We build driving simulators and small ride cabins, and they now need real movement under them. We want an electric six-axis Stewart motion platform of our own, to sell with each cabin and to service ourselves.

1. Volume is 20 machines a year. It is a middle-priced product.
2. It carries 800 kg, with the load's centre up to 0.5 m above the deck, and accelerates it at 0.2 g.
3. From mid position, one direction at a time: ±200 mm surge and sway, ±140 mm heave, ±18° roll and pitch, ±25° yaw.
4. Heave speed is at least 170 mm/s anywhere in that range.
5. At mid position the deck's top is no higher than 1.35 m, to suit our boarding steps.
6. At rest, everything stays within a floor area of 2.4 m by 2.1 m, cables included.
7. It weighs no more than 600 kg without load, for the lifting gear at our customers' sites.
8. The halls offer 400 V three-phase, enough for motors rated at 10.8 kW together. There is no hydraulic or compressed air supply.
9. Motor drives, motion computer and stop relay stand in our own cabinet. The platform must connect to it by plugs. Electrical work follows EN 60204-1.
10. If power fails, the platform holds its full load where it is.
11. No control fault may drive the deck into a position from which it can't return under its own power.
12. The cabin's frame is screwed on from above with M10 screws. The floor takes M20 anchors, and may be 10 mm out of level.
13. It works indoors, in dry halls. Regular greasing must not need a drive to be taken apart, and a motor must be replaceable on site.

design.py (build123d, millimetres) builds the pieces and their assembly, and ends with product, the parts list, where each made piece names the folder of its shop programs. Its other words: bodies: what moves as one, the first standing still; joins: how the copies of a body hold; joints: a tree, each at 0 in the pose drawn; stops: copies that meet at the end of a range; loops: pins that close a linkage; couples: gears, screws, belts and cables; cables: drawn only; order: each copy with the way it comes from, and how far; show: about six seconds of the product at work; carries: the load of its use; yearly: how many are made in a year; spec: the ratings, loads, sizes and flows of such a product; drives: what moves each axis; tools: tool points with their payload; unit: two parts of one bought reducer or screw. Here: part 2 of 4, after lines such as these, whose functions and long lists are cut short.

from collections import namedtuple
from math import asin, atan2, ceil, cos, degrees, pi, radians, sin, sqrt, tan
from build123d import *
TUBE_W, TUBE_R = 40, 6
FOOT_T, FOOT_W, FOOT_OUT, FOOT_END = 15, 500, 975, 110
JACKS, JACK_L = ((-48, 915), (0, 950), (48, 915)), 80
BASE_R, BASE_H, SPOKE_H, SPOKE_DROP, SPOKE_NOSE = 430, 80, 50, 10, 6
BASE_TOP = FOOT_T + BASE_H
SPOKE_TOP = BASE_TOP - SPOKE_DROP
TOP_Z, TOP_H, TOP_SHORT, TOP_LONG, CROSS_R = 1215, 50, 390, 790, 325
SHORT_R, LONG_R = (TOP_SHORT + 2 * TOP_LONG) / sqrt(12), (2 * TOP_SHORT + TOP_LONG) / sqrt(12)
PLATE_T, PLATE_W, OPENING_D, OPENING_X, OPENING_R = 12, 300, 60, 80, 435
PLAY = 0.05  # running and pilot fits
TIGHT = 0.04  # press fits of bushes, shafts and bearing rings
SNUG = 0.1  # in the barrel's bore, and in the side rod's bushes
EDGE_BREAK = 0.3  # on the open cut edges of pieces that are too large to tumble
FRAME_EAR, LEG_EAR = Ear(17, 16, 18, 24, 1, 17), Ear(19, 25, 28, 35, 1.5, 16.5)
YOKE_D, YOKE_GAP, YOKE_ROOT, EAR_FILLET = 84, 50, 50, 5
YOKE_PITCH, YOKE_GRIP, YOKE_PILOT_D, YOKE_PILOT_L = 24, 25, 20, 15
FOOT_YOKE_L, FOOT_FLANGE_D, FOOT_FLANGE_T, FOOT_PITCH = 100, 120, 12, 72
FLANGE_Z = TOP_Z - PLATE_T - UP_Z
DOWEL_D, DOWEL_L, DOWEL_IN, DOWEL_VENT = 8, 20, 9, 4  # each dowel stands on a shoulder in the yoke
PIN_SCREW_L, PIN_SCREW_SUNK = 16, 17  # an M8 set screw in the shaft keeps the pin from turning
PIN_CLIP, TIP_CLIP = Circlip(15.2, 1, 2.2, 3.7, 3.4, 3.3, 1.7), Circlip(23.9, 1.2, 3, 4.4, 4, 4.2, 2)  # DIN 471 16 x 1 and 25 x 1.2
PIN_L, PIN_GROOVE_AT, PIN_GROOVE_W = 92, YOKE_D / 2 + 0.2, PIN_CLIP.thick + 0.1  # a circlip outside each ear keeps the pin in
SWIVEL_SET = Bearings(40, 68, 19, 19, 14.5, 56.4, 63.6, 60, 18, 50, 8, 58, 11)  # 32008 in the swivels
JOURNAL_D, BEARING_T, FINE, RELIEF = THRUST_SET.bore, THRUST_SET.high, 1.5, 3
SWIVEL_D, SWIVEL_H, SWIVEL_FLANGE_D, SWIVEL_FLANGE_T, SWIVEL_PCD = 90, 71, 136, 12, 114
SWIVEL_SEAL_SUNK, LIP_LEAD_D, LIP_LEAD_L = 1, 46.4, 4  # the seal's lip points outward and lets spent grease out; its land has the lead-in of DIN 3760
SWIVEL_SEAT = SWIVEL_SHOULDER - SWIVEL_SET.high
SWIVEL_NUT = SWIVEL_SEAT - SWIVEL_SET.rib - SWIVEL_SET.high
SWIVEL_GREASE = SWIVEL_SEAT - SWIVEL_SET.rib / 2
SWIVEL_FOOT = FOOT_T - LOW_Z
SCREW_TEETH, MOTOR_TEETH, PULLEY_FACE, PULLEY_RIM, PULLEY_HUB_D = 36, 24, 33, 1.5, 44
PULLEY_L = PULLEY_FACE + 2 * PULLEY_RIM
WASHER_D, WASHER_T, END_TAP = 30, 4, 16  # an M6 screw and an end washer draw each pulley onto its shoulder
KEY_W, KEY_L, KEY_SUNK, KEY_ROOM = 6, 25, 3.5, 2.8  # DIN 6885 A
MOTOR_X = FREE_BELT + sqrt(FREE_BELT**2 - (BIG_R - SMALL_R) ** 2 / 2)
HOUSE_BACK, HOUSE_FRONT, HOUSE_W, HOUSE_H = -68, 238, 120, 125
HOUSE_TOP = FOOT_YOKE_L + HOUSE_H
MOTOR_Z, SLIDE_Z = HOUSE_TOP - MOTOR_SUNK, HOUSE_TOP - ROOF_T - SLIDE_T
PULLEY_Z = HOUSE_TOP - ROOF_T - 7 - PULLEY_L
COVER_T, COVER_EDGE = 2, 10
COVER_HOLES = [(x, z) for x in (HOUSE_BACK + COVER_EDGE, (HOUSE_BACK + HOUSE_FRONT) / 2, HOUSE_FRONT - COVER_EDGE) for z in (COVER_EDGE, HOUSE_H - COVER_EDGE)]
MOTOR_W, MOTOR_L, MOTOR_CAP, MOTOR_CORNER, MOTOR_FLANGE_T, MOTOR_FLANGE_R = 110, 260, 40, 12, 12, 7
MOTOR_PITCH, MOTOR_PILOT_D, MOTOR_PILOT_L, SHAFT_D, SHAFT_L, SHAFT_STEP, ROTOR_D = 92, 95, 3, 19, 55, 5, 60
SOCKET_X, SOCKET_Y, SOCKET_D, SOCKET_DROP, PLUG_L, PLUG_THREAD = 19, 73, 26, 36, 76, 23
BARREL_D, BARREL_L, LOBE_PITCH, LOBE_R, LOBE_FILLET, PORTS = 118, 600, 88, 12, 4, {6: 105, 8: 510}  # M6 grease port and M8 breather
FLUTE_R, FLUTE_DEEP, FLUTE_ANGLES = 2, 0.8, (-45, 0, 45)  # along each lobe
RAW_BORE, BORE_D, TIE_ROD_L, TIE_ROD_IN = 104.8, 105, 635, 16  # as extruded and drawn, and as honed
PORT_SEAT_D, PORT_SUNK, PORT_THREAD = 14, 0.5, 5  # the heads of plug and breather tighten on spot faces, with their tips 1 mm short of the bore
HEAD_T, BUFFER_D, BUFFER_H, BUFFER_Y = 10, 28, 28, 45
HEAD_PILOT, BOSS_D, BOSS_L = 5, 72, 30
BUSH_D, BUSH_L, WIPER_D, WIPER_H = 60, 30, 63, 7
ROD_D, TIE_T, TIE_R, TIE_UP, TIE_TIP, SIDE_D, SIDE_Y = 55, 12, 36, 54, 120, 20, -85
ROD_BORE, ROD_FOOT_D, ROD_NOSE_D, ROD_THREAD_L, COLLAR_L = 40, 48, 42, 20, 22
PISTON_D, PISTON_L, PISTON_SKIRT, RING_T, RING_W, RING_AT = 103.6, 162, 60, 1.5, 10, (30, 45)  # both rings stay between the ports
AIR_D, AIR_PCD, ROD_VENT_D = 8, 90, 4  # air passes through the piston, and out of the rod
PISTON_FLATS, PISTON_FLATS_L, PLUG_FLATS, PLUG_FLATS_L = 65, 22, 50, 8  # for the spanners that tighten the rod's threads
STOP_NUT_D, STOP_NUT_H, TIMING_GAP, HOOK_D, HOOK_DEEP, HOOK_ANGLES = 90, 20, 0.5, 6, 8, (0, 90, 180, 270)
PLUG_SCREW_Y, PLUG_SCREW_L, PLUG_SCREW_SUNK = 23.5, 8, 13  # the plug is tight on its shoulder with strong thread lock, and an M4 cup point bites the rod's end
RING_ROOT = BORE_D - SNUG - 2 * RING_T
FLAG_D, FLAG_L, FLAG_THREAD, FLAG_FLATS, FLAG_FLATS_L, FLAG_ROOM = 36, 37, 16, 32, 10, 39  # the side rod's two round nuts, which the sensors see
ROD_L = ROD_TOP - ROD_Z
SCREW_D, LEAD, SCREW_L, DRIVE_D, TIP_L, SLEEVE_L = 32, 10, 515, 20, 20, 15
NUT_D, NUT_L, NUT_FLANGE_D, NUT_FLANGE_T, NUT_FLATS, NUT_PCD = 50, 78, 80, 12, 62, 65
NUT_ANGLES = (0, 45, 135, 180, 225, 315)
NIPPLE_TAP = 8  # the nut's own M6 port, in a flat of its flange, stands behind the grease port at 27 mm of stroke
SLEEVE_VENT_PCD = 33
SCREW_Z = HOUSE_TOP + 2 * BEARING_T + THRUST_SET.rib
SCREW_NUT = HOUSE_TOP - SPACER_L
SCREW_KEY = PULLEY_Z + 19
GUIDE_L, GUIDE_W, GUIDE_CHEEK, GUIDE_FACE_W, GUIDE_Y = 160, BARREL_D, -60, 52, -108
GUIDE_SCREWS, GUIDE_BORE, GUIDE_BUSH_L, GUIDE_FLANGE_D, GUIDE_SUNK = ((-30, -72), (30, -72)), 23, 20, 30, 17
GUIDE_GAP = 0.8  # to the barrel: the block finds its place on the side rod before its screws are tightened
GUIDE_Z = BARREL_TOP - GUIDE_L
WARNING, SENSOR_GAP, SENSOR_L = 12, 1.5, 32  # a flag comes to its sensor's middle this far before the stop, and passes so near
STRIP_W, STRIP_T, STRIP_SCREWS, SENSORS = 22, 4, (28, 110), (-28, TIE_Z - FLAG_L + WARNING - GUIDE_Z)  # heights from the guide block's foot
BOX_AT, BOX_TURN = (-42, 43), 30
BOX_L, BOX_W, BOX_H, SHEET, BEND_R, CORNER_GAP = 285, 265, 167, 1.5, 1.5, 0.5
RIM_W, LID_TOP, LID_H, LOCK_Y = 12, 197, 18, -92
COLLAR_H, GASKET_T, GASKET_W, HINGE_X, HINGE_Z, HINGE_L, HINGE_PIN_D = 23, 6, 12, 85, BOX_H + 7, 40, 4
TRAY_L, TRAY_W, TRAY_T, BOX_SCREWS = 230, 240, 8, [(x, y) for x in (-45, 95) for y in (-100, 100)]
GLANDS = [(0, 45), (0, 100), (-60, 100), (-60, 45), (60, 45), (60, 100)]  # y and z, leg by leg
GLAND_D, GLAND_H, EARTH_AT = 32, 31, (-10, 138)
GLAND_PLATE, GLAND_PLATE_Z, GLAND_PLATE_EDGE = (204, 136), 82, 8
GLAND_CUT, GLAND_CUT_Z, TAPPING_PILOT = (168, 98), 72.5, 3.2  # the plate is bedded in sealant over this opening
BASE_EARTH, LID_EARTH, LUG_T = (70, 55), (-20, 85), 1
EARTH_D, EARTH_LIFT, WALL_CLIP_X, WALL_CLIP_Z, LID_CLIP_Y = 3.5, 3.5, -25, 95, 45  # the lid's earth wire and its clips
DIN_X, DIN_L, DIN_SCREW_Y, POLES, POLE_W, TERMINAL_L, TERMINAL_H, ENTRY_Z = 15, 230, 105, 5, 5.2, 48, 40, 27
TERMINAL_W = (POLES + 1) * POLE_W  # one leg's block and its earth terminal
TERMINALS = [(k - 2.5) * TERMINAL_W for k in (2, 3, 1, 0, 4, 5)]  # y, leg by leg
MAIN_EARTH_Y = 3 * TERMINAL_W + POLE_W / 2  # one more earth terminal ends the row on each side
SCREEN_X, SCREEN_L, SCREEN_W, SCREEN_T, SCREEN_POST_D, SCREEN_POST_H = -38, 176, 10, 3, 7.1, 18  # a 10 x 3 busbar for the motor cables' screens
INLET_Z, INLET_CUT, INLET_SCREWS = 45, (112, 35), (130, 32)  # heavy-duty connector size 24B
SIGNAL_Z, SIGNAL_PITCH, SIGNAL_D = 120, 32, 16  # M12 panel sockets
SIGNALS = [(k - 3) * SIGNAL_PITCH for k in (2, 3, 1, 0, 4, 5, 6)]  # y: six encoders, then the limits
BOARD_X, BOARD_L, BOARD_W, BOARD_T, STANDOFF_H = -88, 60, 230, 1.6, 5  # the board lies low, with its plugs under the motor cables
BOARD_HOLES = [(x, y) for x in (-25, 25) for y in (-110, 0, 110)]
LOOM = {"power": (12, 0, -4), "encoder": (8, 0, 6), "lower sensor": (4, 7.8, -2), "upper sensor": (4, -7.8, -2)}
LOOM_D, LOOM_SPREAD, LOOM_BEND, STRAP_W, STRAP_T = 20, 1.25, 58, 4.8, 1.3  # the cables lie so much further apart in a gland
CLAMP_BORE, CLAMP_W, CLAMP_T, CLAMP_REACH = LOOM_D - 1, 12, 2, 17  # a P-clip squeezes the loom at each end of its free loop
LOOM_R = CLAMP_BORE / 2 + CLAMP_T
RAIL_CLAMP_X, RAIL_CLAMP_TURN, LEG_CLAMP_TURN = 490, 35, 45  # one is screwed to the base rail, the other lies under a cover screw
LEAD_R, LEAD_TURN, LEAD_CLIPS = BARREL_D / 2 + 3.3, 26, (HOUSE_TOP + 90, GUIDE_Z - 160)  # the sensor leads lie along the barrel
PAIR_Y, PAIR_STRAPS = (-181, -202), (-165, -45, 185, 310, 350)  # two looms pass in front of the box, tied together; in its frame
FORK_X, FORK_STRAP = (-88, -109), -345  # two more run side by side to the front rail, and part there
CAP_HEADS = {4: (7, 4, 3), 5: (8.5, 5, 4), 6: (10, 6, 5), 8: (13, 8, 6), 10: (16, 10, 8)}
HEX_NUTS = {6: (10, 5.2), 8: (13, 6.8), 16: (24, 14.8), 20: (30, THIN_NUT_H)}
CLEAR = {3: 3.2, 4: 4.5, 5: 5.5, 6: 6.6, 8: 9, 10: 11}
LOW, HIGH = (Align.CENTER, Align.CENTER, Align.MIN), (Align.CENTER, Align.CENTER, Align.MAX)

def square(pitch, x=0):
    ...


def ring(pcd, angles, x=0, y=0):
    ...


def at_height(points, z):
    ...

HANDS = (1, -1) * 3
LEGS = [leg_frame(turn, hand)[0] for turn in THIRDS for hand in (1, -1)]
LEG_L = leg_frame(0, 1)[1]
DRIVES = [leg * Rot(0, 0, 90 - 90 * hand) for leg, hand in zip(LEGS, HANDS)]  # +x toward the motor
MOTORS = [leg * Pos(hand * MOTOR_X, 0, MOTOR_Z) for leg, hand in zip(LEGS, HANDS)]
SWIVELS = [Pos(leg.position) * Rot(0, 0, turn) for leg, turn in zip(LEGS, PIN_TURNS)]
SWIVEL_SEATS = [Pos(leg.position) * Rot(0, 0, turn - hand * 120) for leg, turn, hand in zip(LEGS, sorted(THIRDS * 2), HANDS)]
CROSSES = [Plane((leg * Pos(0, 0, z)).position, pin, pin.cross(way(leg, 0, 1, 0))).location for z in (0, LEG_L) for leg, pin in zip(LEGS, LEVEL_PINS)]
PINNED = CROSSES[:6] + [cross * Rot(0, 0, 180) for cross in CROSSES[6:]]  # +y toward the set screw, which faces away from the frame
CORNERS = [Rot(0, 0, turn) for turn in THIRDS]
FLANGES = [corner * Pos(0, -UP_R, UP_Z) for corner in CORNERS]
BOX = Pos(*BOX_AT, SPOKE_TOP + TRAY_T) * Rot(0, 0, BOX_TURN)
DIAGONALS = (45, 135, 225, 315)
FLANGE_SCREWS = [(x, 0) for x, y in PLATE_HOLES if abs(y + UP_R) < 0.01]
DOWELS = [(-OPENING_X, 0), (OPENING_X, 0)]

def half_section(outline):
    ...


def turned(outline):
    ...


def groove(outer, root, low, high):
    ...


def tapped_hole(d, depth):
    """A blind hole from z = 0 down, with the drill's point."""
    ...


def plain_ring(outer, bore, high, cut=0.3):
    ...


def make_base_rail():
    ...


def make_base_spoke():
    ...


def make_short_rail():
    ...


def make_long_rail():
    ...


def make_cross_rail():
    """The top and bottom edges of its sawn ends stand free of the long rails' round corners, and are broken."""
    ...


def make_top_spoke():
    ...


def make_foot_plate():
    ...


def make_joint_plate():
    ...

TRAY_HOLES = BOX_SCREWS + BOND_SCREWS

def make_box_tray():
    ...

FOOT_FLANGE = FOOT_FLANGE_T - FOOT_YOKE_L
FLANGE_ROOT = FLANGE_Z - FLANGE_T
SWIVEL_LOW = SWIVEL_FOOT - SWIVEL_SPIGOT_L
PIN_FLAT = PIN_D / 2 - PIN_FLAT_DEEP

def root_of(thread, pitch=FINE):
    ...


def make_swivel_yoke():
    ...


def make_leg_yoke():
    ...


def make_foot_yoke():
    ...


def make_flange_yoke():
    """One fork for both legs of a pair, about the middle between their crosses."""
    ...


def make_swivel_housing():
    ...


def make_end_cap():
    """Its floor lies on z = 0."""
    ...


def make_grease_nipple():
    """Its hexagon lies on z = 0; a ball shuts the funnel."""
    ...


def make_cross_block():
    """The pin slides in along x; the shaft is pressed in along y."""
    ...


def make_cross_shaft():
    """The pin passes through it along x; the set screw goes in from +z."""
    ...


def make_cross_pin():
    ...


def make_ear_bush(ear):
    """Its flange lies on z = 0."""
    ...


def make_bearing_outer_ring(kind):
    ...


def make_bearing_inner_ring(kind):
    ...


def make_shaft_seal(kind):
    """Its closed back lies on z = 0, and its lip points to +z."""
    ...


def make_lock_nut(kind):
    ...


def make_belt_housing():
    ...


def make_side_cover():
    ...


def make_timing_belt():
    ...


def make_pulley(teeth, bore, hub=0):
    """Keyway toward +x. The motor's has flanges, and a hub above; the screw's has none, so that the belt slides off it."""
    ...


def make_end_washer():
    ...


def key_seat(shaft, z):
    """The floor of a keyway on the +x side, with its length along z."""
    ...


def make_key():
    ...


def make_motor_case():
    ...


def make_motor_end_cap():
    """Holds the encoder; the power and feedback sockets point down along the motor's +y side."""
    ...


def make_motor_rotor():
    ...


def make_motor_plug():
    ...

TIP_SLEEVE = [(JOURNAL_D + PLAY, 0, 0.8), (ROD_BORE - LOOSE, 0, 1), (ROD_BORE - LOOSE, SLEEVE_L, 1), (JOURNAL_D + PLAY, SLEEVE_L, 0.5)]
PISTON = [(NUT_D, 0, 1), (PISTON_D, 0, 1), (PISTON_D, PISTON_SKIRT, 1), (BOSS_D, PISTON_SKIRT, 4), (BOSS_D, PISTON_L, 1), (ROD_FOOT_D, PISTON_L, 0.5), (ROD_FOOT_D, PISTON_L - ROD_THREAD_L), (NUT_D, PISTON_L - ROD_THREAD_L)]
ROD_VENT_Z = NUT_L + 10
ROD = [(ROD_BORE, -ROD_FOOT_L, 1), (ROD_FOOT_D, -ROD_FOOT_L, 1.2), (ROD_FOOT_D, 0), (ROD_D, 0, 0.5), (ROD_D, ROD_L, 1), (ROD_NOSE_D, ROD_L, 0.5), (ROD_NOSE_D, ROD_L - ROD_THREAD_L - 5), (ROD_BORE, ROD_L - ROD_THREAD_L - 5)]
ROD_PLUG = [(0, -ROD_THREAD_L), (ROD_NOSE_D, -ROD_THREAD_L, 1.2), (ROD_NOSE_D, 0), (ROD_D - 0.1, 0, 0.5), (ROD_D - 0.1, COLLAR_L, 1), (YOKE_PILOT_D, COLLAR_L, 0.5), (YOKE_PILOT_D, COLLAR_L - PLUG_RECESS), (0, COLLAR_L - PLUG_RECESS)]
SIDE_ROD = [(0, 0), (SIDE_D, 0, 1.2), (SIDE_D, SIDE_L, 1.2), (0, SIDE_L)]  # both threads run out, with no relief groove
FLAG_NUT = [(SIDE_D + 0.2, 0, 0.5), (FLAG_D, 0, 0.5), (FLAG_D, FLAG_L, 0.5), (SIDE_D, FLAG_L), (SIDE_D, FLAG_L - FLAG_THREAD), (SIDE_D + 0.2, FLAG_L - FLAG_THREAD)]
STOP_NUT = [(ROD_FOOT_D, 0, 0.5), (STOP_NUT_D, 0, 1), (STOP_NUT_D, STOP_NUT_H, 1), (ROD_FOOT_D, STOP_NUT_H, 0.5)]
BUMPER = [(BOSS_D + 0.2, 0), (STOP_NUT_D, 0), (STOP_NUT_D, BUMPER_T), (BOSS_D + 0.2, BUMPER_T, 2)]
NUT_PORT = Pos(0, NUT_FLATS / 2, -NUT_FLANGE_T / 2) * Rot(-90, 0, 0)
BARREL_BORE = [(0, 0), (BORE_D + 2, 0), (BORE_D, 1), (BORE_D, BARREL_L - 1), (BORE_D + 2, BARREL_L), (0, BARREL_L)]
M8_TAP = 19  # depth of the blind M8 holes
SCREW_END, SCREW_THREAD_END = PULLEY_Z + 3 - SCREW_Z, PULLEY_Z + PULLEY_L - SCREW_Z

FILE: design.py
def make_ball_screw():
    # Rolled, with its ends machined by the supplier; the ball track lies at its major diameter
    end, nut, seat = SCREW_END, SCREW_NUT - SCREW_Z, JOURNAL_D + TIGHT / 2
    with BuildPart() as screw:
        revolve(half_section([(0, end), (DRIVE_D, end, 1), (DRIVE_D, SCREW_THREAD_END), (JOURNAL_D, SCREW_THREAD_END, 1), (JOURNAL_D, nut), (seat, nut + 1), (seat, 0), (SCREW_D, 0, 0.3),
                              (SCREW_D, SCREW_L, 1), (JOURNAL_D, SCREW_L), (JOURNAL_D, SCREW_L + TIP_L, 1), (0, SCREW_L + TIP_L)]), Axis.Z)
        revolve(groove(SCREW_D, root_of(JOURNAL_D), nut - 1, nut + 2), Axis.Z, mode=Mode.SUBTRACT)
        revolve(groove(SCREW_D, TIP_CLIP.groove, SCREW_L + SLEEVE_L + 0.1, SCREW_L + SLEEVE_L + TIP_CLIP.thick + 0.2), Axis.Z, mode=Mode.SUBTRACT)
        with BuildSketch(key_seat(DRIVE_D, SCREW_KEY - SCREW_Z)):
            SlotOverall(KEY_L, KEY_W)
        extrude(amount=KEY_W, mode=Mode.SUBTRACT)
        with Locations(Pos(0, 0, end) * Rot(180, 0, 0)):
            add(tapped_hole(6, END_TAP), mode=Mode.SUBTRACT)
    return screw.part


def make_ball_nut():
    with BuildPart() as nut:
        revolve(half_section([(SCREW_D + 0.1, -NUT_FLANGE_T), (NUT_FLANGE_D, -NUT_FLANGE_T, 0.5), (NUT_FLANGE_D, 0), (NUT_D - 0.02, 0), (NUT_D - 0.02, NUT_L, 1), (SCREW_D + 0.1, NUT_L)]), Axis.Z)
        Box(2 * NUT_FLANGE_D, NUT_FLATS, 3 * NUT_L, mode=Mode.INTERSECT)
        with Locations(*ring(NUT_PCD, NUT_ANGLES)):
            Hole(CLEAR[8] / 2)
        with Locations(NUT_PORT):  # and the grease way from it to the balls
            CounterBoreHole(3 / 2, 6 / 2, NIPPLE_TAP, NUT_FLATS / 2)
    return nut.part


def make_tip_sleeve():
    with BuildPart() as sleeve:
        revolve(half_section(TIP_SLEEVE), Axis.Z)
        with Locations(*ring(SLEEVE_VENT_PCD, DIAGONALS)):  # let the air in the rod pass
            Hole(3 / 2)
    return sleeve.part


def make_circlip(kind):
    """It thins toward its two lugs, which lie at -y."""
    inner, across, hanging = kind.groove / 2, (kind.gap + kind.lug_w) / 2, (Align.CENTER, Align.MAX)
    down = sqrt((inner + kind.lug - kind.hole) ** 2 - across**2)
    with BuildPart() as clip:
        with BuildSketch():
            with Locations((0, 0.2 * kind.back)):
                Circle(inner + 0.8 * kind.back)
            Rectangle(kind.gap + 2 * kind.lug_w, kind.groove, align=hanging)
            Circle(inner + kind.lug, mode=Mode.INTERSECT)
            Circle(inner, mode=Mode.SUBTRACT)
            Rectangle(kind.gap, kind.groove, align=hanging, mode=Mode.SUBTRACT)
            with Locations((-across, -down), (across, -down)):  # for the pliers
                Circle(kind.hole / 2, mode=Mode.SUBTRACT)
        extrude(amount=kind.thick)
    return clip.part


def spanner_flats(across, top, long):
    """What two flats on the x sides take away, from the top down."""
    with BuildPart() as cuts:
        with Locations(*[Rot(0, 0, turn) * Pos(across / 2, 0, top) for turn in (0, 180)]):
            Box(across, across, long, align=(Align.MIN, Align.CENTER, Align.MAX))
    return cuts.part


def make_piston():
    with BuildPart() as piston:
        revolve(half_section(PISTON), Axis.Z)
        for z in RING_AT:
            revolve(groove(BORE_D, RING_ROOT, z, z + RING_W + 0.2), Axis.Z, mode=Mode.SUBTRACT)
        with Locations(*[Pos(x, y, 0) * Rot(180, 0, 0) for x, y in ring(NUT_PCD, NUT_ANGLES)]):
            add(tapped_hole(8, M8_TAP), mode=Mode.SUBTRACT)
        with Locations(*ring(AIR_PCD, DIAGONALS)):
            Hole(AIR_D / 2)
        with Locations((0, 0, ROD_VENT_Z)):
            Cylinder(ROD_VENT_D / 2, PISTON_D, rotation=(90, 0, 0), mode=Mode.SUBTRACT)
        add(spanner_flats(PISTON_FLATS, PISTON_L, PISTON_FLATS_L), mode=Mode.SUBTRACT)
    return piston.part


def make_stop_nut():
    with BuildPart() as nut:
        revolve(half_section(STOP_NUT), Axis.Z)
        with Locations(*[Rot(0, 0, turn) * Pos(STOP_NUT_D / 2, 0, STOP_NUT_H / 2) * Rot(0, 90, 0) for turn in HOOK_ANGLES]):  # for a hook spanner DIN 1810 B
            add(tapped_hole(HOOK_D, HOOK_DEEP), mode=Mode.SUBTRACT)
    return nut.part


def make_wear_ring():
    with BuildPart() as band:
        revolve(groove(BORE_D - SNUG, RING_ROOT, 0, RING_W), Axis.Z)
        Box(BORE_D, 4, 3 * RING_W, align=(Align.MIN, Align.CENTER, Align.CENTER), mode=Mode.SUBTRACT)
    return band.part


def make_rod():
    with BuildPart() as rod:
        revolve(half_section(ROD), Axis.Z)
        revolve(groove(ROD_FOOT_D, root_of(ROD_FOOT_D), -RELIEF, 0), Axis.Z, mode=Mode.SUBTRACT)
        revolve(groove(ROD_NOSE_D + 0.6, ROD_BORE, ROD_L - ROD_THREAD_L - 5, ROD_L - ROD_THREAD_L - 1), Axis.Z, mode=Mode.SUBTRACT)
    return rod.part


def make_rod_plug():
    with BuildPart() as plug:
        revolve(half_section(ROD_PLUG), Axis.Z)
        revolve(groove(ROD_NOSE_D, root_of(ROD_NOSE_D), -RELIEF, 0), Axis.Z, mode=Mode.SUBTRACT)
        with Locations(*at_height(square(YOKE_PITCH), COLLAR_L)):
            add(tapped_hole(8, M8_TAP), mode=Mode.SUBTRACT)
        add(spanner_flats(PLUG_FLATS, COLLAR_L, PLUG_FLATS_L), mode=Mode.SUBTRACT)
        with Locations((0, PLUG_SCREW_Y, COLLAR_L)):
            CounterBoreHole(4 / 2, CLEAR[4] / 2, PLUG_SCREW_SUNK, COLLAR_L + 1)
    return plug.part


def make_side_rod():
    return turned(SIDE_ROD)


def make_flag_nut():
    """Its plain end, which the sensor sees first, lies on z = 0."""
    with BuildPart() as nut:
        revolve(half_section(FLAG_NUT), Axis.Z)
        add(spanner_flats(FLAG_FLATS, FLAG_L, FLAG_FLATS_L), mode=Mode.SUBTRACT)
    return nut.part


def tie_outline():
    with BuildSketch() as plan:
        Polygon((-14, TIE_UP), (-TIE_R, 22), (-TIE_R, -30), (-18, -TIE_TIP), (18, -TIE_TIP), (TIE_R, -30), (TIE_R, 22), (14, TIE_UP), align=None)
        fillet(plan.vertices(), 10)
    return plan.sketch


def make_tie_plate():
    with BuildPart() as plate:
        extrude(tie_outline(), TIE_T)
        with Locations((0, 0, TIE_T)):
            CounterSinkHole(YOKE_PILOT_D / 2, YOKE_PILOT_D / 2 + 0.6, TIE_T + 1, 90)
        with Locations(*square(YOKE_PITCH)):
            Hole(CLEAR[8] / 2)
        with Locations((0, SIDE_Y)):
            Hole(SIDE_D / 2)
    return plate.part


def lobed_outline(inner_radius):
    with BuildSketch() as plan:
        Circle(BARREL_D / 2)
        with Locations(*square(LOBE_PITCH)):
            Circle(LOBE_R)
        fillet([v for v in plan.vertices() if abs(Vector(v).length - BARREL_D / 2) < 0.01 and abs(v.Y) > 1], inner_radius)
    return plan.sketch


def barrel_section():
    with BuildSketch() as section:
        add(lobed_outline(LOBE_FILLET))
        Circle(RAW_BORE / 2, mode=Mode.SUBTRACT)
        with Locations(*square(LOBE_PITCH)):
            Circle(CLEAR[8] / 2, mode=Mode.SUBTRACT)
        with Locations(*[p for (x, y), turn in zip(square(LOBE_PITCH), DIAGONALS) for p in ring(2 * (LOBE_R + FLUTE_R - FLUTE_DEEP), [turn + a for a in FLUTE_ANGLES], x, y)]):
            Circle(FLUTE_R, mode=Mode.SUBTRACT)
    return section.sketch


def make_barrel():
    with BuildPart() as barrel:
        extrude(barrel_section(), BARREL_L)
        revolve(half_section(BARREL_BORE), Axis.Z, mode=Mode.SUBTRACT)
        for d, z in PORTS.items():
            with Locations(Pos(0, BARREL_D / 2, z) * Rot(-90, 0, 0)):
                CounterBoreHole(d / 2, PORT_SEAT_D / 2, PORT_SUNK, BARREL_D / 2)
    return barrel.part


def make_breather():
    """Its hexagon lies on z = 0; air passes through the porous disc in it."""
    with BuildPart() as plug:
        add(hexagon(11, 3))
        revolve(half_section([(5, 0), (8, 0), (8, -PORT_THREAD, 0.6), (5, -PORT_THREAD)]), Axis.Z)
        with Locations((0, 0, 3)):
            Hole(8 / 2, 0.5)
    return plug.part


def guide_plan():
    with BuildSketch() as plan:
        half = [(GUIDE_FACE_W / 2, GUIDE_Y), (GUIDE_W / 2, GUIDE_CHEEK), (GUIDE_W / 2, -LOBE_PITCH / 2)]
        Polygon(*half, *[(-x, y) for x, y in half[::-1]], align=None)
        fillet(plan.vertices().filter_by_position(Axis.Y, GUIDE_Y - 1, GUIDE_CHEEK + 1), 4)
    return plan.sketch


def head_outline():
    with BuildSketch() as plan:
        add(lobed_outline(7))
        add(guide_plan())
        with Locations((0, -LOBE_PITCH / 2)):
            Rectangle(GUIDE_W, LOBE_PITCH / 2, align=(Align.CENTER, Align.MIN))
        with Locations((0, SIDE_Y - FLAG_ROOM / 2)):  # a notch for the upper flag and its sensor
            SlotCenterToCenter(FLAG_ROOM, FLAG_ROOM, rotation=90, mode=Mode.SUBTRACT)
    return plan.sketch


BUSH_SEAT = BUSH_L + 1 - BOSS_L  # the bush stops on this shoulder


def make_barrel_head():
    with BuildPart() as head:
        extrude(head_outline(), HEAD_T)
        revolve(half_section([(0, 0), (BORE_D - SNUG, 0), (BORE_D - SNUG, -HEAD_PILOT, 1), (BOSS_D, -HEAD_PILOT), (BOSS_D, -BOSS_L), (0, -BOSS_L)]), Axis.Z)
        revolve(half_section([(0, -BOSS_L), (BUSH_D + 1.6, -BOSS_L), (BUSH_D, 0.8 - BOSS_L), (BUSH_D, BUSH_SEAT), (ROD_D + 1, BUSH_SEAT), (ROD_D + 1, HEAD_T - WIPER_H), (WIPER_D, HEAD_T - WIPER_H),
                              (WIPER_D, HEAD_T - 0.5), (WIPER_D + 1, HEAD_T), (0, HEAD_T)]), Axis.Z, mode=Mode.SUBTRACT)
        with Locations(*square(LOBE_PITCH), *GUIDE_SCREWS):
            Hole(CLEAR[8] / 2)
        with Locations((0, -BUFFER_Y), (0, BUFFER_Y)):
            Hole(6 / 2)
    return head.part


def make_rod_bush():
    return plain_ring(BUSH_D + TIGHT, ROD_D + PLAY, BUSH_L, 0.6)


def make_wiper():
    return turned([(ROD_D + 2, 0), (WIPER_D + 0.2, 0, 0.5), (WIPER_D + 0.2, WIPER_H), (ROD_D + 4, WIPER_H - 1), (ROD_D + 1, WIPER_H + 3), (ROD_D, WIPER_H + 3), (ROD_D, WIPER_H)])


def make_bumper_ring():
    """It is glued round the head's boss, with its back on z = 0."""
    return turned(BUMPER)


def make_buffer():
    with BuildPart() as buffer:
        Cylinder(BUFFER_D / 2, BUFFER_H, align=LOW)
        fillet(buffer.edges().sort_by(Axis.Z)[-1], 8)
        Cylinder(6 / 2, 12, align=HIGH)
    return buffer.part


def guide_section():
    """It clears the barrel's two lower lobes, and the tube between them."""
    with BuildSketch() as section:
        add(guide_plan())
        with Locations(*square(LOBE_PITCH)[2:]):
            Circle(LOBE_R + GUIDE_GAP, mode=Mode.SUBTRACT)
        with Locations((0, -LOBE_PITCH / 2 - LOBE_R - GUIDE_GAP)):
            Rectangle(LOBE_PITCH, LOBE_PITCH, align=(Align.CENTER, Align.MIN), mode=Mode.SUBTRACT)
        Circle(BARREL_D / 2 + 1.5, mode=Mode.SUBTRACT)
    return section.sketch


def make_guide_block():
    with BuildPart() as block:
        extrude(guide_section(), GUIDE_L)
        with Locations((0, SIDE_Y, GUIDE_L)):
            Cylinder(FLAG_ROOM / 2, GUIDE_SUNK, align=HIGH, mode=Mode.SUBTRACT)
        with Locations((0, SIDE_Y, GUIDE_L - GUIDE_SUNK), Pos(0, SIDE_Y, 0) * Rot(180, 0, 0)):
            CounterSinkHole(GUIDE_BORE / 2, GUIDE_BORE / 2 + 0.8, GUIDE_L, 90)
        with Locations(*at_height(GUIDE_SCREWS, GUIDE_L)):
            add(tapped_hole(8, M8_TAP + 2), mode=Mode.SUBTRACT)
        with Locations(*[Pos(0, SIDE_Y, z) * Rot(90, 0, 0) for z in STRIP_SCREWS]):
            Cylinder(5 / 2, GUIDE_W, align=LOW, mode=Mode.SUBTRACT)
    return block.part


def make_guide_bush():
    """Its flange lies on z = 0."""
    return turned([(SIDE_D + SNUG, 1.5, 0.5), (GUIDE_FLANGE_D, 1.5), (GUIDE_FLANGE_D, 0), (GUIDE_BORE + TIGHT, 0), (GUIDE_BORE + TIGHT, -GUIDE_BUSH_L, 0.5), (SIDE_D + SNUG, -GUIDE_BUSH_L, 0.3)])


def strip_outline():
    with BuildSketch() as plan:
        with Locations((0, sum(SENSORS) / 2)):
            SlotCenterToCenter(SENSORS[1] - SENSORS[0], STRIP_W, rotation=90)
        with Locations(*[(0, z) for z in STRIP_SCREWS]):
            Circle(CLEAR[5] / 2, mode=Mode.SUBTRACT)
    return plan.sketch


def make_sensor_strip():
    with BuildPart() as strip:
        extrude(strip_outline(), STRIP_T)
        with Locations(*[(0, z) for z in SENSORS]):
            Hole(12 / 2)
    return strip.part


def make_stroke_sensor():
    """M12 x 1; its face lies on z = 0."""
    return turned([(0, 0), (12, 0, 0.5), (12, SENSOR_L, 0.5), (0, SENSOR_L)])


# ---------------------------------------------------------------- junction box

FOLD = BEND_R + SHEET  # outside radius of each bend
NOTCH = FOLD + 1  # the corner reliefs reach this high


def folded_tray(high):
    """Four walls folded up from one blank; the long walls lap the short ones."""
    with BuildPart() as tray:
        for plane, wide, long, lap in ((Plane.XZ, BOX_L, BOX_W, BOX_W - 2 * (SHEET + CORNER_GAP)), (Plane.YZ, BOX_W, BOX_L, BOX_L)):
            with BuildSketch(plane) as channel:
                RectangleRounded(wide, 2 * high, FOLD, align=(Align.CENTER, Align.MIN))
                with Locations((0, SHEET)):
                    RectangleRounded(wide - 2 * SHEET, 2 * high, BEND_R, align=(Align.CENTER, Align.MIN), mode=Mode.SUBTRACT)
                Rectangle(wide, 2 * high, mode=Mode.INTERSECT)
            extrude(amount=long / 2 - FOLD, both=True)
            with BuildSketch(plane):
                with Locations(*[(side * (wide - SHEET) / 2, NOTCH) for side in (-1, 1)]):
                    Rectangle(SHEET, high - NOTCH, align=(Align.CENTER, Align.MIN))
            extrude(amount=lap / 2, both=True)
        chamfer([edge for edge in tray.edges() if edge.center().Z > NOTCH + EDGE_BREAK and edge.length > 2 * SHEET], EDGE_BREAK)
    return tray.part


STANDOFF_D = 4.2
STANDOFFS = [(BOARD_X + x, y) for x, y in BOARD_HOLES]
INLET_HOLES = [(i * INLET_SCREWS[0] / 2, INLET_Z + j * INLET_SCREWS[1] / 2) for i in (-1, 1) for j in (-1, 1)]
SCREEN_HOLES = [(0, -2 * TERMINAL_W), (0, 2 * TERMINAL_W)]
SCREEN_POSTS = [(SCREEN_X, y) for _, y in SCREEN_HOLES]
GLAND_PLATE_SCREWS = [(i * (GLAND_PLATE[0] / 2 - GLAND_PLATE_EDGE), GLAND_PLATE_Z + j * (GLAND_PLATE[1] / 2 - GLAND_PLATE_EDGE)) for i in (-1, 1) for j in (-1, 0, 1)]
FLOOR_HOLES = [(x, y, CLEAR[6]) for x, y in TRAY_HOLES] + [(x, y, STANDOFF_D) for x, y in STANDOFFS] + [(x, y, SCREEN_POST_D) for x, y in SCREEN_POSTS]
GLAND_WALL_HOLES = [(y, z, TAPPING_PILOT) for y, z in GLAND_PLATE_SCREWS] + [(*EARTH_AT, CLEAR[6])]
INLET_WALL_HOLES = [(y, SIGNAL_Z, SIGNAL_D + 0.3) for y in SIGNALS] + [(y, z, CLEAR[4]) for y, z in INLET_HOLES]


def make_box_body():
    with BuildPart() as body:
        add(folded_tray(BOX_H))
        for plane, holes in ((Plane.XY, FLOOR_HOLES), (Plane.YZ.offset(-BOX_L / 2), GLAND_WALL_HOLES), (Plane.YZ.offset(BOX_L / 2 - SHEET), INLET_WALL_HOLES)):
            with BuildSketch(plane):
                for a, b, d in holes:
                    with Locations((a, b)):
                        Circle(d / 2)
            extrude(amount=SHEET, mode=Mode.SUBTRACT)
        for x, z, size in ((BOX_L / 2 - SHEET, INLET_Z, INLET_CUT), (-BOX_L / 2, GLAND_CUT_Z, GLAND_CUT)):
            with BuildSketch(Plane.YZ.offset(x)):
                with Locations((0, z)):
                    RectangleRounded(*size, 2)
            extrude(amount=SHEET, mode=Mode.SUBTRACT)
    return body.part


def from_outside(points):
    """Places on the gland wall, as seen from outside the box."""
    return [(-y, z) for y, z in points]


def gland_plate_outline():
    with BuildSketch() as plan:
        with Locations((0, GLAND_PLATE_Z)):
            RectangleRounded(*GLAND_PLATE, 6)
        for points, d in ((GLANDS, GLAND_D + 0.3), (GLAND_PLATE_SCREWS, 5), ([EARTH_AT], CLEAR[6])):
            with Locations(*from_outside(points)):
                Circle(d / 2, mode=Mode.SUBTRACT)
    return plan.sketch


def make_gland_plate():
    with BuildPart() as plate:
        extrude(gland_plate_outline(), SHEET)
    return plate.part


def frame_outline(inset, wide):
    with BuildSketch() as plan:
        RectangleRounded(BOX_L - 2 * inset, BOX_W - 2 * inset, 1.5)
        RectangleRounded(BOX_L - 2 * (inset + wide), BOX_W - 2 * (inset + wide), 1.5, mode=Mode.SUBTRACT)
    return plan.sketch


def rim_outline():
    return frame_outline(0, RIM_W + SHEET)


def make_box_rim():
    with BuildPart() as rim:
        extrude(rim_outline(), SHEET)
        chamfer(rim.edges().filter_by(Plane.XY), EDGE_BREAK)
    return rim.part


COLLAR_W, COLLAR_LEG = BOX_L - 2 * RIM_W, BOX_W / 2 - RIM_W


def make_box_collar():
    """One half of the upstand that the gasket seals on, lying on its back."""
    with BuildPart() as collar:
        with BuildSketch(Plane.XZ):
            RectangleRounded(COLLAR_W, 2 * COLLAR_LEG, FOLD, align=(Align.CENTER, Align.MIN))
            with Locations((0, SHEET)):
                RectangleRounded(COLLAR_W - 2 * SHEET, 2 * COLLAR_LEG, BEND_R, align=(Align.CENTER, Align.MIN), mode=Mode.SUBTRACT)
            Rectangle(COLLAR_W, 2 * COLLAR_LEG, mode=Mode.INTERSECT)
        extrude(amount=COLLAR_H / 2, both=True)
        chamfer([edge for edge in collar.edges().filter_by(Plane.XZ) if edge.center().Z < COLLAR_LEG - EDGE_BREAK], EDGE_BREAK)
    return collar.part


def lock_outline(room=0):
    """The double-D of a 19 mm cam lock."""
    with BuildSketch() as plan:
        Circle(19 / 2 + room)
        Rectangle(16 + 2 * room, 25, mode=Mode.INTERSECT)
    return plan.sketch


def make_box_lid():
    """Lying on its back."""
    with BuildPart() as lid:
        add(folded_tray(LID_H))
        extrude(Pos(0, LOCK_Y) * lock_outline(0.1), SHEET, mode=Mode.SUBTRACT)
    return lid.part


def gasket_outline():
    return frame_outline(RIM_W + (SHEET - GASKET_W) / 2, GASKET_W)


def make_lid_gasket():
    with BuildPart() as gasket:
        extrude(gasket_outline(), GASKET_T)
    return gasket.part


def make_hinge_leaf(moving):
    """The pin lies along x; the fixed leaf hangs down and holds it between two knuckles."""
    side, third = (1 if moving else -1), HINGE_L / 3
    with BuildPart() as leaf:
        with Locations((0, -SHEET / 2, side * 12)):
            Box(HINGE_L, SHEET, 16)
        for x, long in [(0, third - 0.2)] if moving else [(-third, third), (third, third)]:
            with Locations((x, 0, 0)):
                Cylinder(3.5, long, rotation=(0, 90, 0))
            with Locations((x, -SHEET / 2, side * 3.5)):
                Box(long, SHEET, 3)
        Cylinder(HINGE_PIN_D / 2 + (PLAY if moving else -0.015), HINGE_L, rotation=(0, 90, 0), mode=Mode.SUBTRACT)
    return leaf.part


def make_hinge_pin():
    return turned([(0, 0), (HINGE_PIN_D, 0, 0.3), (HINGE_PIN_D, HINGE_L, 0.3), (0, HINGE_L)])


LOCK_GRIP = LID_TOP - BOX_H
CAM_L, CAM_R, CAM_T, CAM_SQUARE = 35, 8, 3, 7


def make_lock_barrel():
    with BuildPart() as barrel:
        extrude(lock_outline(), -LOCK_GRIP + 0.2)
        revolve(half_section([(0, 0), (23, 0), (23, 2.5, 1), (0, 2.5)]), Axis.Z)
        with Locations((0, 0, 2.5)):
            CounterBoreHole(10 / 2 + PLAY, 13 / 2 + PLAY, 5)
    return barrel.part


def make_lock_plug():
    with BuildPart() as plug:
        revolve(half_section([(0, 2.5), (13, 2.5), (13, -2.4), (10, -2.4), (10, -LOCK_GRIP), (0, -LOCK_GRIP)]), Axis.Z)
        with Locations((0, 0, -LOCK_GRIP)):
            Box(CAM_SQUARE, CAM_SQUARE, CAM_T, align=HIGH)
        with Locations(Pos(0, 0, -LOCK_GRIP - CAM_T) * Rot(180, 0, 0)):
            add(tapped_hole(5, 12), mode=Mode.SUBTRACT)
        Box(2, 8, 6, mode=Mode.SUBTRACT)  # key slot
    return plug.part


def make_lock_cam():
    with BuildPart() as cam:
        with BuildSketch():
            with Locations((0, (CAM_R - CAM_L) / 2)):
                SlotOverall(CAM_L + CAM_R, 2 * CAM_R, rotation=90)
            Rectangle(CAM_SQUARE + PLAY, CAM_SQUARE + PLAY, mode=Mode.SUBTRACT)
        extrude(amount=-CAM_T)
        with BuildSketch(Plane.XZ.offset(CAM_L - CAM_R)) as ramps:  # a ramp round the tip and along each side draws the lid down
            Polygon((3, 0), (CAM_R + 1, -CAM_T), (CAM_R + 1, 0), align=None)
            mirror(about=Plane.YZ)
        extrude(amount=-15, mode=Mode.SUBTRACT)
        revolve(ramps.sketch.faces().sort_by(Axis.X)[0], Axis((0, CAM_R - CAM_L, 0), (0, 0, 1)), 180, mode=Mode.SUBTRACT)
    return cam.part


def make_panel_nut(d, flats, high):
    with BuildPart() as nut:
        with BuildSketch():
            RegularPolygon(flats / 2, 6, major_radius=False)
            Circle(d / 2, mode=Mode.SUBTRACT)
        extrude(amount=high)
    return nut.part


def make_cable_gland():
    """M32 x 1.5, with an insert that has a hole for each cable of a leg."""
    with BuildPart() as gland:
        revolve(half_section([(0, -8), (GLAND_D, -8, 0.8), (GLAND_D, 0), (31, 0), (31, 26), (33, 26), (28, GLAND_H), (0, GLAND_H)]), Axis.Z)
        with BuildSketch(Plane.XY, Plane.XY.offset(17)):
            RegularPolygon(36 / 2, 6, major_radius=False)
        extrude(amount=9)
        for d, across, up in LOOM.values():
            with Locations((LOOM_SPREAD * across, LOOM_SPREAD * up)):
                Hole(d / 2 + 0.2)
    return gland.part


def make_signal_socket():
    with BuildPart() as socket:
        revolve(half_section([(0, -10), (SIGNAL_D, -10, 0.8), (SIGNAL_D, 0), (15, 0), (15, 14, 0.5), (11, 14), (11, 6), (8, 6), (8, 13), (0, 13)]), Axis.Z)
        with BuildSketch():
            RegularPolygon(19 / 2, 6, major_radius=False)
        extrude(amount=4)
    return socket.part


def make_power_inlet():
    """Panel housing with a 46-pole insert for the six motors and brakes."""
    with BuildPart() as inlet:
        with BuildSketch():
            RectangleRounded(INLET_SCREWS[0] + 10, INLET_SCREWS[1] + 11, 4)
            with GridLocations(*INLET_SCREWS, 2, 2):
                Circle(4 / 2, mode=Mode.SUBTRACT)
        extrude(amount=8)
        with BuildSketch():
            RectangleRounded(120, 43, 4)
        extrude(amount=29)
        with BuildSketch(Plane.XY.offset(29)):
            RectangleRounded(112, 35, 2)
            RectangleRounded(104, 28, 2, mode=Mode.SUBTRACT)
        extrude(amount=-18, mode=Mode.SUBTRACT)
        Box(INLET_CUT[0] - 4, INLET_CUT[1] - 2, 12, align=HIGH)
    return inlet.part


def din_section():
    """EN 60715 top-hat rail 35 x 7.5."""
    half = [(13.5, 0), (13.5, 6.5), (17.5, 6.5), (17.5, 7.5), (12.5, 7.5), (12.5, 1)]
    with BuildSketch() as section:
        Polygon(*half, *[(-x, z) for x, z in half[::-1]], align=None)
    return section.sketch


def make_din_rail():
    with BuildPart() as rail:
        extrude(Plane.XZ * din_section(), DIN_L / 2, both=True)
        with Locations((0, -DIN_SCREW_Y), (0, DIN_SCREW_Y)):
            Hole(CLEAR[6] / 2)
    return rail.part


def make_terminal_set(poles):
    """Each pole has two clamps, with a wire's entry at each end."""
    with BuildPart() as block:
        with BuildSketch(Plane.XZ) as side:
            with Locations((0, 4)):
                Rectangle(TERMINAL_L, TERMINAL_H, align=(Align.CENTER, Align.MIN))
            chamfer(side.vertices().group_by(Axis.Y)[-1], 7)
            with Locations((0, 7.5)):
                Rectangle(35 + 2 * PLAY, 1 + PLAY, align=(Align.CENTER, Align.MAX), mode=Mode.SUBTRACT)
                Rectangle(35 - 2 * 0.5, 7.5, align=(Align.CENTER, Align.MAX), mode=Mode.SUBTRACT)  # its feet snap under the rail's lips
        extrude(amount=poles * POLE_W / 2 - PLAY, both=True)
        with Locations((0, 0, TERMINAL_H + 4)):
            with GridLocations(22, POLE_W, 2, poles):
                Cylinder(1.8, 5, align=HIGH, mode=Mode.SUBTRACT)
        with Locations((0, 0, ENTRY_Z - SHEET)):
            with GridLocations(TERMINAL_L, POLE_W, 2, poles):
                Box(16, 3, 3, mode=Mode.SUBTRACT)
    return block.part


def make_screen_bar():
    with BuildPart() as bar:
        Box(SCREEN_W, SCREEN_L, SCREEN_T)
        with Locations(*SCREEN_HOLES):
            Hole(CLEAR[4] / 2)
    return bar.part

def make_screen_clamp():
    """It hooks onto the bar, whose top lies on z = 0, from +x; its screw presses the cable's bared screen down on the bar."""
    d = LOOM["power"][0]
    with BuildPart() as clamp:
        with BuildSketch(Plane.YZ):
            with Locations((0, -7)):
                Rectangle(17, 32, align=(Align.CENTER, Align.MIN))
                Rectangle(14.5, 29, align=(Align.CENTER, Align.MIN), mode=Mode.SUBTRACT)
        extrude(amount=9.5, both=True)
        with Locations((SCREEN_W / 2, 0, 0)):
            Box(20, 20, SCREEN_T, align=(Align.MAX, Align.CENTER, Align.MAX), mode=Mode.SUBTRACT)
        revolve(half_section([(0, d), (13, d), (13, d + 2), (6, d + 2), (6, 30), (14, 30), (14, 38, 1), (0, 38)]), Axis.Z)
    return clamp.part


def make_earth_lug():
    with BuildPart() as lug:
        with BuildSketch():
            Circle(6)
            Rectangle(20, 5, align=(Align.MIN, Align.CENTER))
            Circle(CLEAR[6] / 2, mode=Mode.SUBTRACT)
        extrude(amount=LUG_T)
        with Locations(Pos(12, 0, 2.5) * Rot(0, 90, 0)):
            Cylinder(2.4, 8, align=LOW)
    return lug.part


def make_earth_stud():
    """ISO 13918 PT, M6 x 12."""
    return turned([(0, 0), (7.5, 0), (7.5, 1), (5.3, 1), (5.3, 2), (6, 2), (6, 12, 0.6), (0, 12)])


def make_limit_board():
    with BuildPart() as board:
        with BuildSketch():
            RectangleRounded(BOARD_L, BOARD_W, 2)
            with Locations(*BOARD_HOLES):
                Circle(CLEAR[3] / 2, mode=Mode.SUBTRACT)
        extrude(amount=BOARD_T)
    return board.part


def strap_outline(half):
    """half: the corners of the loop's inside on one side, from below."""
    with BuildSketch() as inside:
        Polygon(*half, *[(-x, z) for x, z in half[::-1]], align=None)
        fillet(inside.vertices(), TUBE_R)
    with BuildSketch() as loop:
        offset(inside.sketch, STRAP_T)
        add(inside.sketch, mode=Mode.SUBTRACT)
    return loop.sketch


def make_rail_strap():
    """A cable tie round a base rail and the loom that lies on it; the rail runs along x."""
    with BuildPart() as strap:
        extrude(Plane.YZ * strap_outline([(TUBE_W / 2, -BASE_H / 2), (TUBE_W / 2, BASE_H / 2), (LOOM_R - 3, BASE_H / 2 + LOOM_R + LOOM_D / 2)]), STRAP_W / 2, both=True)
        with Locations((0, TUBE_W / 2, BASE_H / 4)):
            Box(8, 5.6, 8, align=(Align.CENTER, Align.MIN, Align.CENTER))
    return strap.part


def make_spoke_strap():
    """A cable tie that lies slantwise round a spoke and the two looms that cross it."""
    slant, looms = radians(BOX_TURN), SPOKE_H / 2 + SPOKE_DROP + LOOM_R
    side, wide = TUBE_W / 2 / cos(slant), ((PAIR_Y[0] - PAIR_Y[1]) / 2 + LOOM_R) / cos(slant) + 2
    with BuildPart() as strap:
        extrude(Plane.YZ * strap_outline([(side, -SPOKE_H / 2), (side, SPOKE_H / 2), (wide, looms - 5), (wide - 2, looms + LOOM_D / 2)]), STRAP_W / 2, dir=(cos(slant), -sin(slant), 0), both=True)
        with Locations((0, 0, looms + LOOM_D / 2)):
            Box(8, 8, 5.6, align=LOW)
    return strap.part


def make_loom_strap():
    """A cable tie round two looms that run side by side along x."""
    with BuildPart() as strap:
        with BuildSketch(Plane.YZ):
            SlotCenterToCenter(PAIR_Y[0] - PAIR_Y[1], LOOM_D + 2 * STRAP_T)
            SlotCenterToCenter(PAIR_Y[0] - PAIR_Y[1], LOOM_D, mode=Mode.SUBTRACT)
        extrude(amount=STRAP_W / 2, both=True)
        with Locations((0, 0, LOOM_D / 2)):
            Box(8, 8, 5.6, align=LOW)
    return strap.part


def make_loom_clamp():
    """Its tab lies on z = 0, with the hole at the origin; the loom runs along x."""
    with BuildPart() as clamp:
        with BuildSketch(Plane.YZ):
            with Locations((-CLAMP_W / 2, 0)):
                Rectangle(CLAMP_REACH + CLAMP_W / 2, CLAMP_T, align=(Align.MIN, Align.MIN))
            with Locations((CLAMP_REACH, LOOM_R)):
                Circle(LOOM_R - 0.1)
                Circle(CLAMP_BORE / 2, mode=Mode.SUBTRACT)
        extrude(amount=CLAMP_W / 2, both=True)
        Hole(CLEAR[5] / 2)
    return clamp.part


def make_lead_clip():
    """About the barrel's axis, on its -y side."""
    with BuildPart() as clip:
        with BuildSketch():
            with Locations((0, -LEAD_R + 1)):
                RectangleRounded(12, 8.6, 1.5)
            with Locations((0, -LEAD_R)):
                SlotOverall(8.6, 4.1, mode=Mode.SUBTRACT)
                Rectangle(2.5, 5, align=(Align.CENTER, Align.MAX), mode=Mode.SUBTRACT)
            Circle(BARREL_D / 2, mode=Mode.SUBTRACT)
        extrude(amount=6, both=True)
    return clip.part


def make_wire_clip():
    """Its pad lies on z = 0; the wire runs along y."""
    with BuildPart() as clip:
        Box(16, 16, 1.2, align=LOW)
        Box(7, 8, 2 * EARTH_LIFT, align=LOW)
        with Locations((0, 0, EARTH_LIFT)):
            Cylinder(EARTH_D / 2 + PLAY, 8, rotation=(90, 0, 0), mode=Mode.SUBTRACT)
            Box(2, 8, EARTH_LIFT, align=LOW, mode=Mode.SUBTRACT)
    return clip.part


# ---------------------------------------------------------------- fasteners


def screw_with(d, length, head, key, deep):
    """head: the outline above the bearing face, as (diameter, z) corners."""
    with BuildPart() as screw:
        revolve(half_section([(0, -length), (d, -length, min(0.6, 0.12 * d)), (d, 0), *head, (0, head[-1][1])]), Axis.Z)
        with BuildSketch(Plane.XY.offset(head[-1][1])):
            RegularPolygon(key / 2, 6, major_radius=False)
        extrude(amount=-deep, mode=Mode.SUBTRACT)
    return screw.part


def make_cap_screw(d, length):
    across, high, key = CAP_HEADS[d]
    return screw_with(d, length, [(across, 0), (across, high, 0.09 * d)], key, 0.55 * high)


def make_button_screw(d, length):
    across, high, key = {3: (5.7, 1.65, 2), 4: (7.6, 2.2, 2.5), 5: (9.5, 2.75, 3), 6: (10.5, 3.3, 4)}[d]
    return screw_with(d, length, [(across, 0), (across, 0.15 * high), (0.8 * across, 0.65 * high), (0.45 * across, high)], key, 0.6 * high)


def make_set_screw(d, length, cup=0):
    point = [(0, 0.3 * cup - length), (cup, -length)] if cup else [(0, -length)]
    with BuildPart() as screw:
        revolve(half_section([*point, (d, -length, 0.6), (d, 0), (0, 0)]), Axis.Z)
        with BuildSketch():
            RegularPolygon(d / 4, 6, major_radius=False)
        extrude(amount=-d / 2, mode=Mode.SUBTRACT)
    return screw.part


def make_dowel():
    return turned([(0, 0), (DOWEL_D, 0, 0.8), (DOWEL_D, DOWEL_L, 0.8), (0, DOWEL_L)])


def make_tapping_screw():
    """ST 4.2 x 9.5, with a pan head and a cross recess."""
    with BuildPart() as screw:
        revolve(half_section([(0, -9.5), (0.8, -9.5), (4.2, -6.1), (4.2, 0), (8, 0), (8, 2), (5.2, 3.5), (0, 3.5)]), Axis.Z)
        with BuildSketch(Plane.XY.offset(3.5)):
            Rectangle(4.4, 1)
            Rectangle(1, 4.4)
        extrude(amount=-2, mode=Mode.SUBTRACT)
    return screw.part


def hexagon(flats, high):
    with BuildPart() as head:
        with BuildSketch():
            RegularPolygon(flats / 2, 6, major_radius=False)
        extrude(amount=high)
        revolve(half_section([(0, 0), (flats - 0.2, 0), (1.2 * flats, 0.075 * flats), (1.2 * flats, high - 0.075 * flats), (flats - 0.2, high), (0, high)]), Axis.Z, mode=Mode.INTERSECT)
    return head.part


def make_nut(d, locking=False):
    flats, high = HEX_NUTS[d]
    with BuildPart() as nut:
        add(hexagon(flats, high))
        if locking:
            with Locations((0, 0, high)):
                Cone(0.47 * flats, 0.4 * flats, 0.3 * d, align=LOW)
        Hole(d / 2)
    return nut.part


def make_jack_screw():
    with BuildPart() as screw:
        add(hexagon(HEX_NUTS[16][0], 10))
        revolve(half_section([(0, 0), (16, 0), (16, -JACK_L, 0.6), (0, -JACK_L)]), Axis.Z)
    return screw.part


def make_tie_rod():
    return turned([(0, 0), (8, 0, 0.6), (8, -TIE_ROD_L, 0.6), (0, -TIE_ROD_L)])


def make_standoff(bore, d, high):
    return turned([(bore, 0), (d, 0), (d, high), (bore, high)])


# ---------------------------------------------------------------- placing

OVER = Rot(180, 0, 0)
PINWAYS = {"x": (Rot(0, 90, 0), Rot(0, -90, 0)), "y": (Rot(-90, 0, 0), Rot(90, 0, 0))}  # z turned to +x, -x and +y, -y
GLAND_WALL = BOX * Plane((-BOX_L / 2, 0, 0), (0, -1, 0), (-1, 0, 0)).location
INLET_WALL = BOX * Plane((BOX_L / 2, 0, 0), (0, 1, 0), (1, 0, 0)).location
SIDES = [Pos(0, -HOUSE_W / 2, FOOT_YOKE_L) * Rot(90, 0, 0), Pos(0, HOUSE_W / 2, HOUSE_TOP) * Rot(-90, 0, 0)]
STRIP = Pos(0, GUIDE_Y, GUIDE_Z) * Rot(90, 0, 0)
HINGE_Y = BOX_W / 2 + SHEET
RAIL_Y, ON_RAIL = TUBE_W / 2 - BASE_R, BASE_TOP + LOOM_R
OVER_TRAY = ON_RAIL - SPOKE_TOP - TRAY_T
FAR_RAIL = BOX.position.rotate(Axis.Z, -BOX_TURN).Y
CROSSING = -(FAR_RAIL + sum(PAIR_Y) / 2)  # x at which the two looms cross the right spoke
LOOM_STRAPS = [BOX * Pos(x, sum(PAIR_Y) / 2, OVER_TRAY) for x in PAIR_STRAPS] + [Pos(sum(FORK_X) / 2, FORK_STRAP, ON_RAIL) * Rot(0, 0, 90)]
PLUG_Z = MOTOR_L + MOTOR_CAP - SOCKET_DROP
CLAMP_SEATS = {hand: Pos(hand * (HOUSE_FRONT - COVER_EDGE), -HOUSE_W / 2 - COVER_T, HOUSE_TOP - COVER_EDGE) * Rot(90, 0, hand * (180 - LEG_CLAMP_TURN)) for hand in (1, -1)}
CLAMPS = [leg * CLAMP_SEATS[hand] for leg, hand in zip(LEGS, HANDS)]
RAIL_CLAMPS = [corner * Pos(hand * RAIL_CLAMP_X, RAIL_Y, BASE_TOP) * Rot(0, 0, 180 - hand * RAIL_CLAMP_TURN) for corner in CORNERS for hand in (1, -1)]
SCREEN_TOP = SCREEN_POST_H + SCREEN_T
EARTH_TERMINALS = [y + POLES * POLE_W / 2 for y in TERMINALS] + [-MAIN_EARTH_Y, MAIN_EARTH_Y]
PORT_SEATS = {d: Pos(0, BARREL_D / 2 - PORT_SUNK, HOUSE_TOP + z) * Rot(-90, 0, 0) for d, z in PORTS.items()}
WALL_STUD, LID_STUD = GLAND_WALL * Pos(-EARTH_AT[0], EARTH_AT[1], 0) * OVER, BOX * Pos(*LID_EARTH, LID_TOP - SHEET) * OVER
WIRE_CLIPS = [BOX * Pos(WALL_CLIP_X, BOX_W / 2 - SHEET, WALL_CLIP_Z) * Rot(90, 0, 0), BOX * Pos(LID_EARTH[0], LID_CLIP_Y, LID_TOP - SHEET) * Rot(0, 180, 0)]


def each(frames, piece, *spots):
    """A copy at each spot in each frame."""
    return [frame * spot * piece for frame in frames for spot in spots or [Pos()]]


def spots(points, z, turn=Rot()):
    return [Pos(x, y, z) * turn for x, y in points]


def up(z):
    return Pos(0, 0, z)


def cover_seats(drive, clamp):
    """One screw of each housing also holds the loom's clamp."""
    seats = [drive * side * spot for side in SIDES for spot in spots(COVER_HOLES, COVER_T)]
    return [seat * up(CLAMP_T) if (seat.position - clamp.position).length < 1 else seat for seat in seats]


def bearing_pair(upper_seat, kind):
    return up(upper_seat), up(upper_seat - kind.rib) * OVER


if __name__ == "__main__":
    m8x25, m8x40, m8x50, m10x25, m5x12 = make_cap_screw(8, 25), make_cap_screw(8, 40), make_cap_screw(8, 50), make_cap_screw(10, 25), make_button_screw(5, 12)
    nipple, pulley_axes = make_grease_nipple(), [(0, 0), (MOTOR_X, 0)]
    shaft = Pos(MOTOR_X, 0, 0)
    top = [corner * up(TOP_Z - TOP_H / 2) for corner in CORNERS]
    assembly = Compound(children=[
        *each(CORNERS, make_foot_plate()),  # Foot plate
        *each(CORNERS, make_base_rail(), Pos(0, RAIL_Y, FOOT_T + BASE_H / 2)),  # Base rail
        *each(CORNERS, make_base_spoke(), up(SPOKE_TOP - SPOKE_H / 2) * Rot(0, 0, 90)),  # Base spoke
        BOX * up(-TRAY_T) * make_box_tray(),  # Box tray-1
        *each(CORNERS, make_jack_screw(), *spots(JACKS, JACK_L)),  # Levelling screw
        *each(CORNERS, make_nut(16), *spots(JACKS, FOOT_T)),  # Levelling nut
        *each(top, make_short_rail(), Pos(0, TUBE_W / 2 - SHORT_R)),  # Short rail
        *each(top, make_long_rail(), Rot(0, 0, 60) * Pos(0, TUBE_W / 2 - LONG_R)),  # Long rail
        *each(top, make_cross_rail(), Pos(0, -CROSS_R) * Rot(0, 0, 180)),  # Cross rail
        *each(top, make_top_spoke(), Rot(0, 0, -90)),  # Top spoke
        *each(CORNERS, make_joint_plate(), up(TOP_Z - PLATE_T)),  # Joint plate
        *each(SWIVEL_SEATS, make_swivel_housing()),  # Swivel housing
        *each(SWIVEL_SEATS, m10x25, *spots(ring(SWIVEL_PCD, DIAGONALS), SWIVEL_FOOT + SWIVEL_FLANGE_T)),  # Swivel screw
        *each(SWIVELS, make_bearing_outer_ring(SWIVEL_SET), *bearing_pair(SWIVEL_SEAT, SWIVEL_SET)),  # Swivel bearing outer ring
        *each(SWIVELS, make_bearing_inner_ring(SWIVEL_SET), *bearing_pair(SWIVEL_SEAT, SWIVEL_SET)),  # Swivel bearing inner ring
        *each(SWIVELS, make_shaft_seal(SWIVEL_SET), up(SWIVEL_FOOT + SWIVEL_H - SWIVEL_SEAL_SUNK - SWIVEL_SET.seal_w)),  # Swivel seal
        *each(SWIVELS, make_swivel_yoke()),  # Swivel yoke
        *each(SWIVELS, make_lock_nut(SWIVEL_SET), up(SWIVEL_NUT) * OVER),  # Swivel lock nut
        *each(SWIVELS, make_end_cap(), up(SWIVEL_LOW)),  # Swivel end cap
        *each(SWIVEL_SEATS, nipple, Pos(0, SWIVEL_D / 2, SWIVEL_GREASE) * PINWAYS["y"][0]),  # Swivel nipple
        *each(LEGS, make_foot_yoke(), Rot(0, 0, 90) * OVER),  # Foot yoke
        *each(LEGS, make_leg_yoke(), up(LEG_L) * Rot(0, 0, 90)),  # Leg yoke
        *each(FLANGES, make_flange_yoke()),  # Flange yoke
        *each(FLANGES, m10x25, *spots(FLANGE_SCREWS, FLANGE_ROOT, OVER)),  # Flange screw
        *each(FLANGES, make_dowel(), *spots(DOWELS, FLANGE_Z - DOWEL_IN)),  # Flange dowel
        *each(CROSSES, make_cross_block()),  # Cross block
        *each(PINNED, make_cross_shaft(), PINWAYS["y"][0]),  # Cross shaft
        *each(PINNED, make_cross_pin(), PINWAYS["x"][0]),  # Cross pin
        *each(PINNED, make_set_screw(8, PIN_SCREW_L), PINWAYS["y"][0] * up(PIN_FLAT + PIN_SCREW_L)),  # Cross pin screw
        *each(CROSSES, make_circlip(PIN_CLIP), *[turn * up(PIN_GROOVE_AT + PLAY) for turn in PINWAYS["x"]]),  # Pin circlip
        *each(CROSSES, make_ear_bush(FRAME_EAR), *[turn * up(YOKE_GAP / 2) * OVER for turn in PINWAYS["x"]]),  # Pin bush
        *each(CROSSES, make_ear_bush(LEG_EAR), *[turn * up(YOKE_GAP / 2) * OVER for turn in PINWAYS["y"]]),  # Shaft bush
        *each(DRIVES, make_belt_housing(), up(FOOT_YOKE_L)),  # Belt housing
        *each(LEGS, make_cap_screw(8, 30), *spots(square(FOOT_PITCH), -FOOT_FLANGE, OVER)),  # Lower yoke screw
        *each(DRIVES, make_side_cover(), *SIDES),  # Side cover
        *each(CLAMPS + RAIL_CLAMPS, make_loom_clamp()),  # Loom clamp
        *each(RAIL_CLAMPS, m5x12, up(CLAMP_T)),  # Rail screw
        *each([seat for drive, clamp in zip(DRIVES, CLAMPS) for seat in cover_seats(drive, clamp)], m5x12),  # Cover screw
        *each(DRIVES, make_pulley(SCREW_TEETH, DRIVE_D), up(PULLEY_Z)),  # Screw pulley
        *each(DRIVES, make_pulley(MOTOR_TEETH, SHAFT_D, MOTOR_Z - SHAFT_STEP - PULLEY_Z - PULLEY_L), shaft * up(PULLEY_Z)),  # Motor pulley
        *each(DRIVES, make_end_washer(), *spots(pulley_axes, PULLEY_Z - WASHER_T)),  # End washer
        *each(DRIVES, make_cap_screw(6, 20), *spots(pulley_axes, PULLEY_Z - WASHER_T, OVER)),  # Pulley screw
        *each(DRIVES, make_timing_belt(), up(PULLEY_Z + PULLEY_L / 2)),  # Timing belt
        *each(DRIVES, make_key(), key_seat(DRIVE_D, SCREW_KEY).location),  # Parallel key
        *each(MOTORS, make_motor_case()),  # Motor case
        *each(MOTORS, make_motor_end_cap()),  # Motor encoder cap
        *each(DRIVES, make_motor_rotor(), shaft * up(MOTOR_Z)),  # Motor rotor
        *each(MOTORS, make_motor_plug(), Pos(-SOCKET_X, SOCKET_Y, PLUG_Z), Pos(SOCKET_X, SOCKET_Y, PLUG_Z)),  # Motor plug
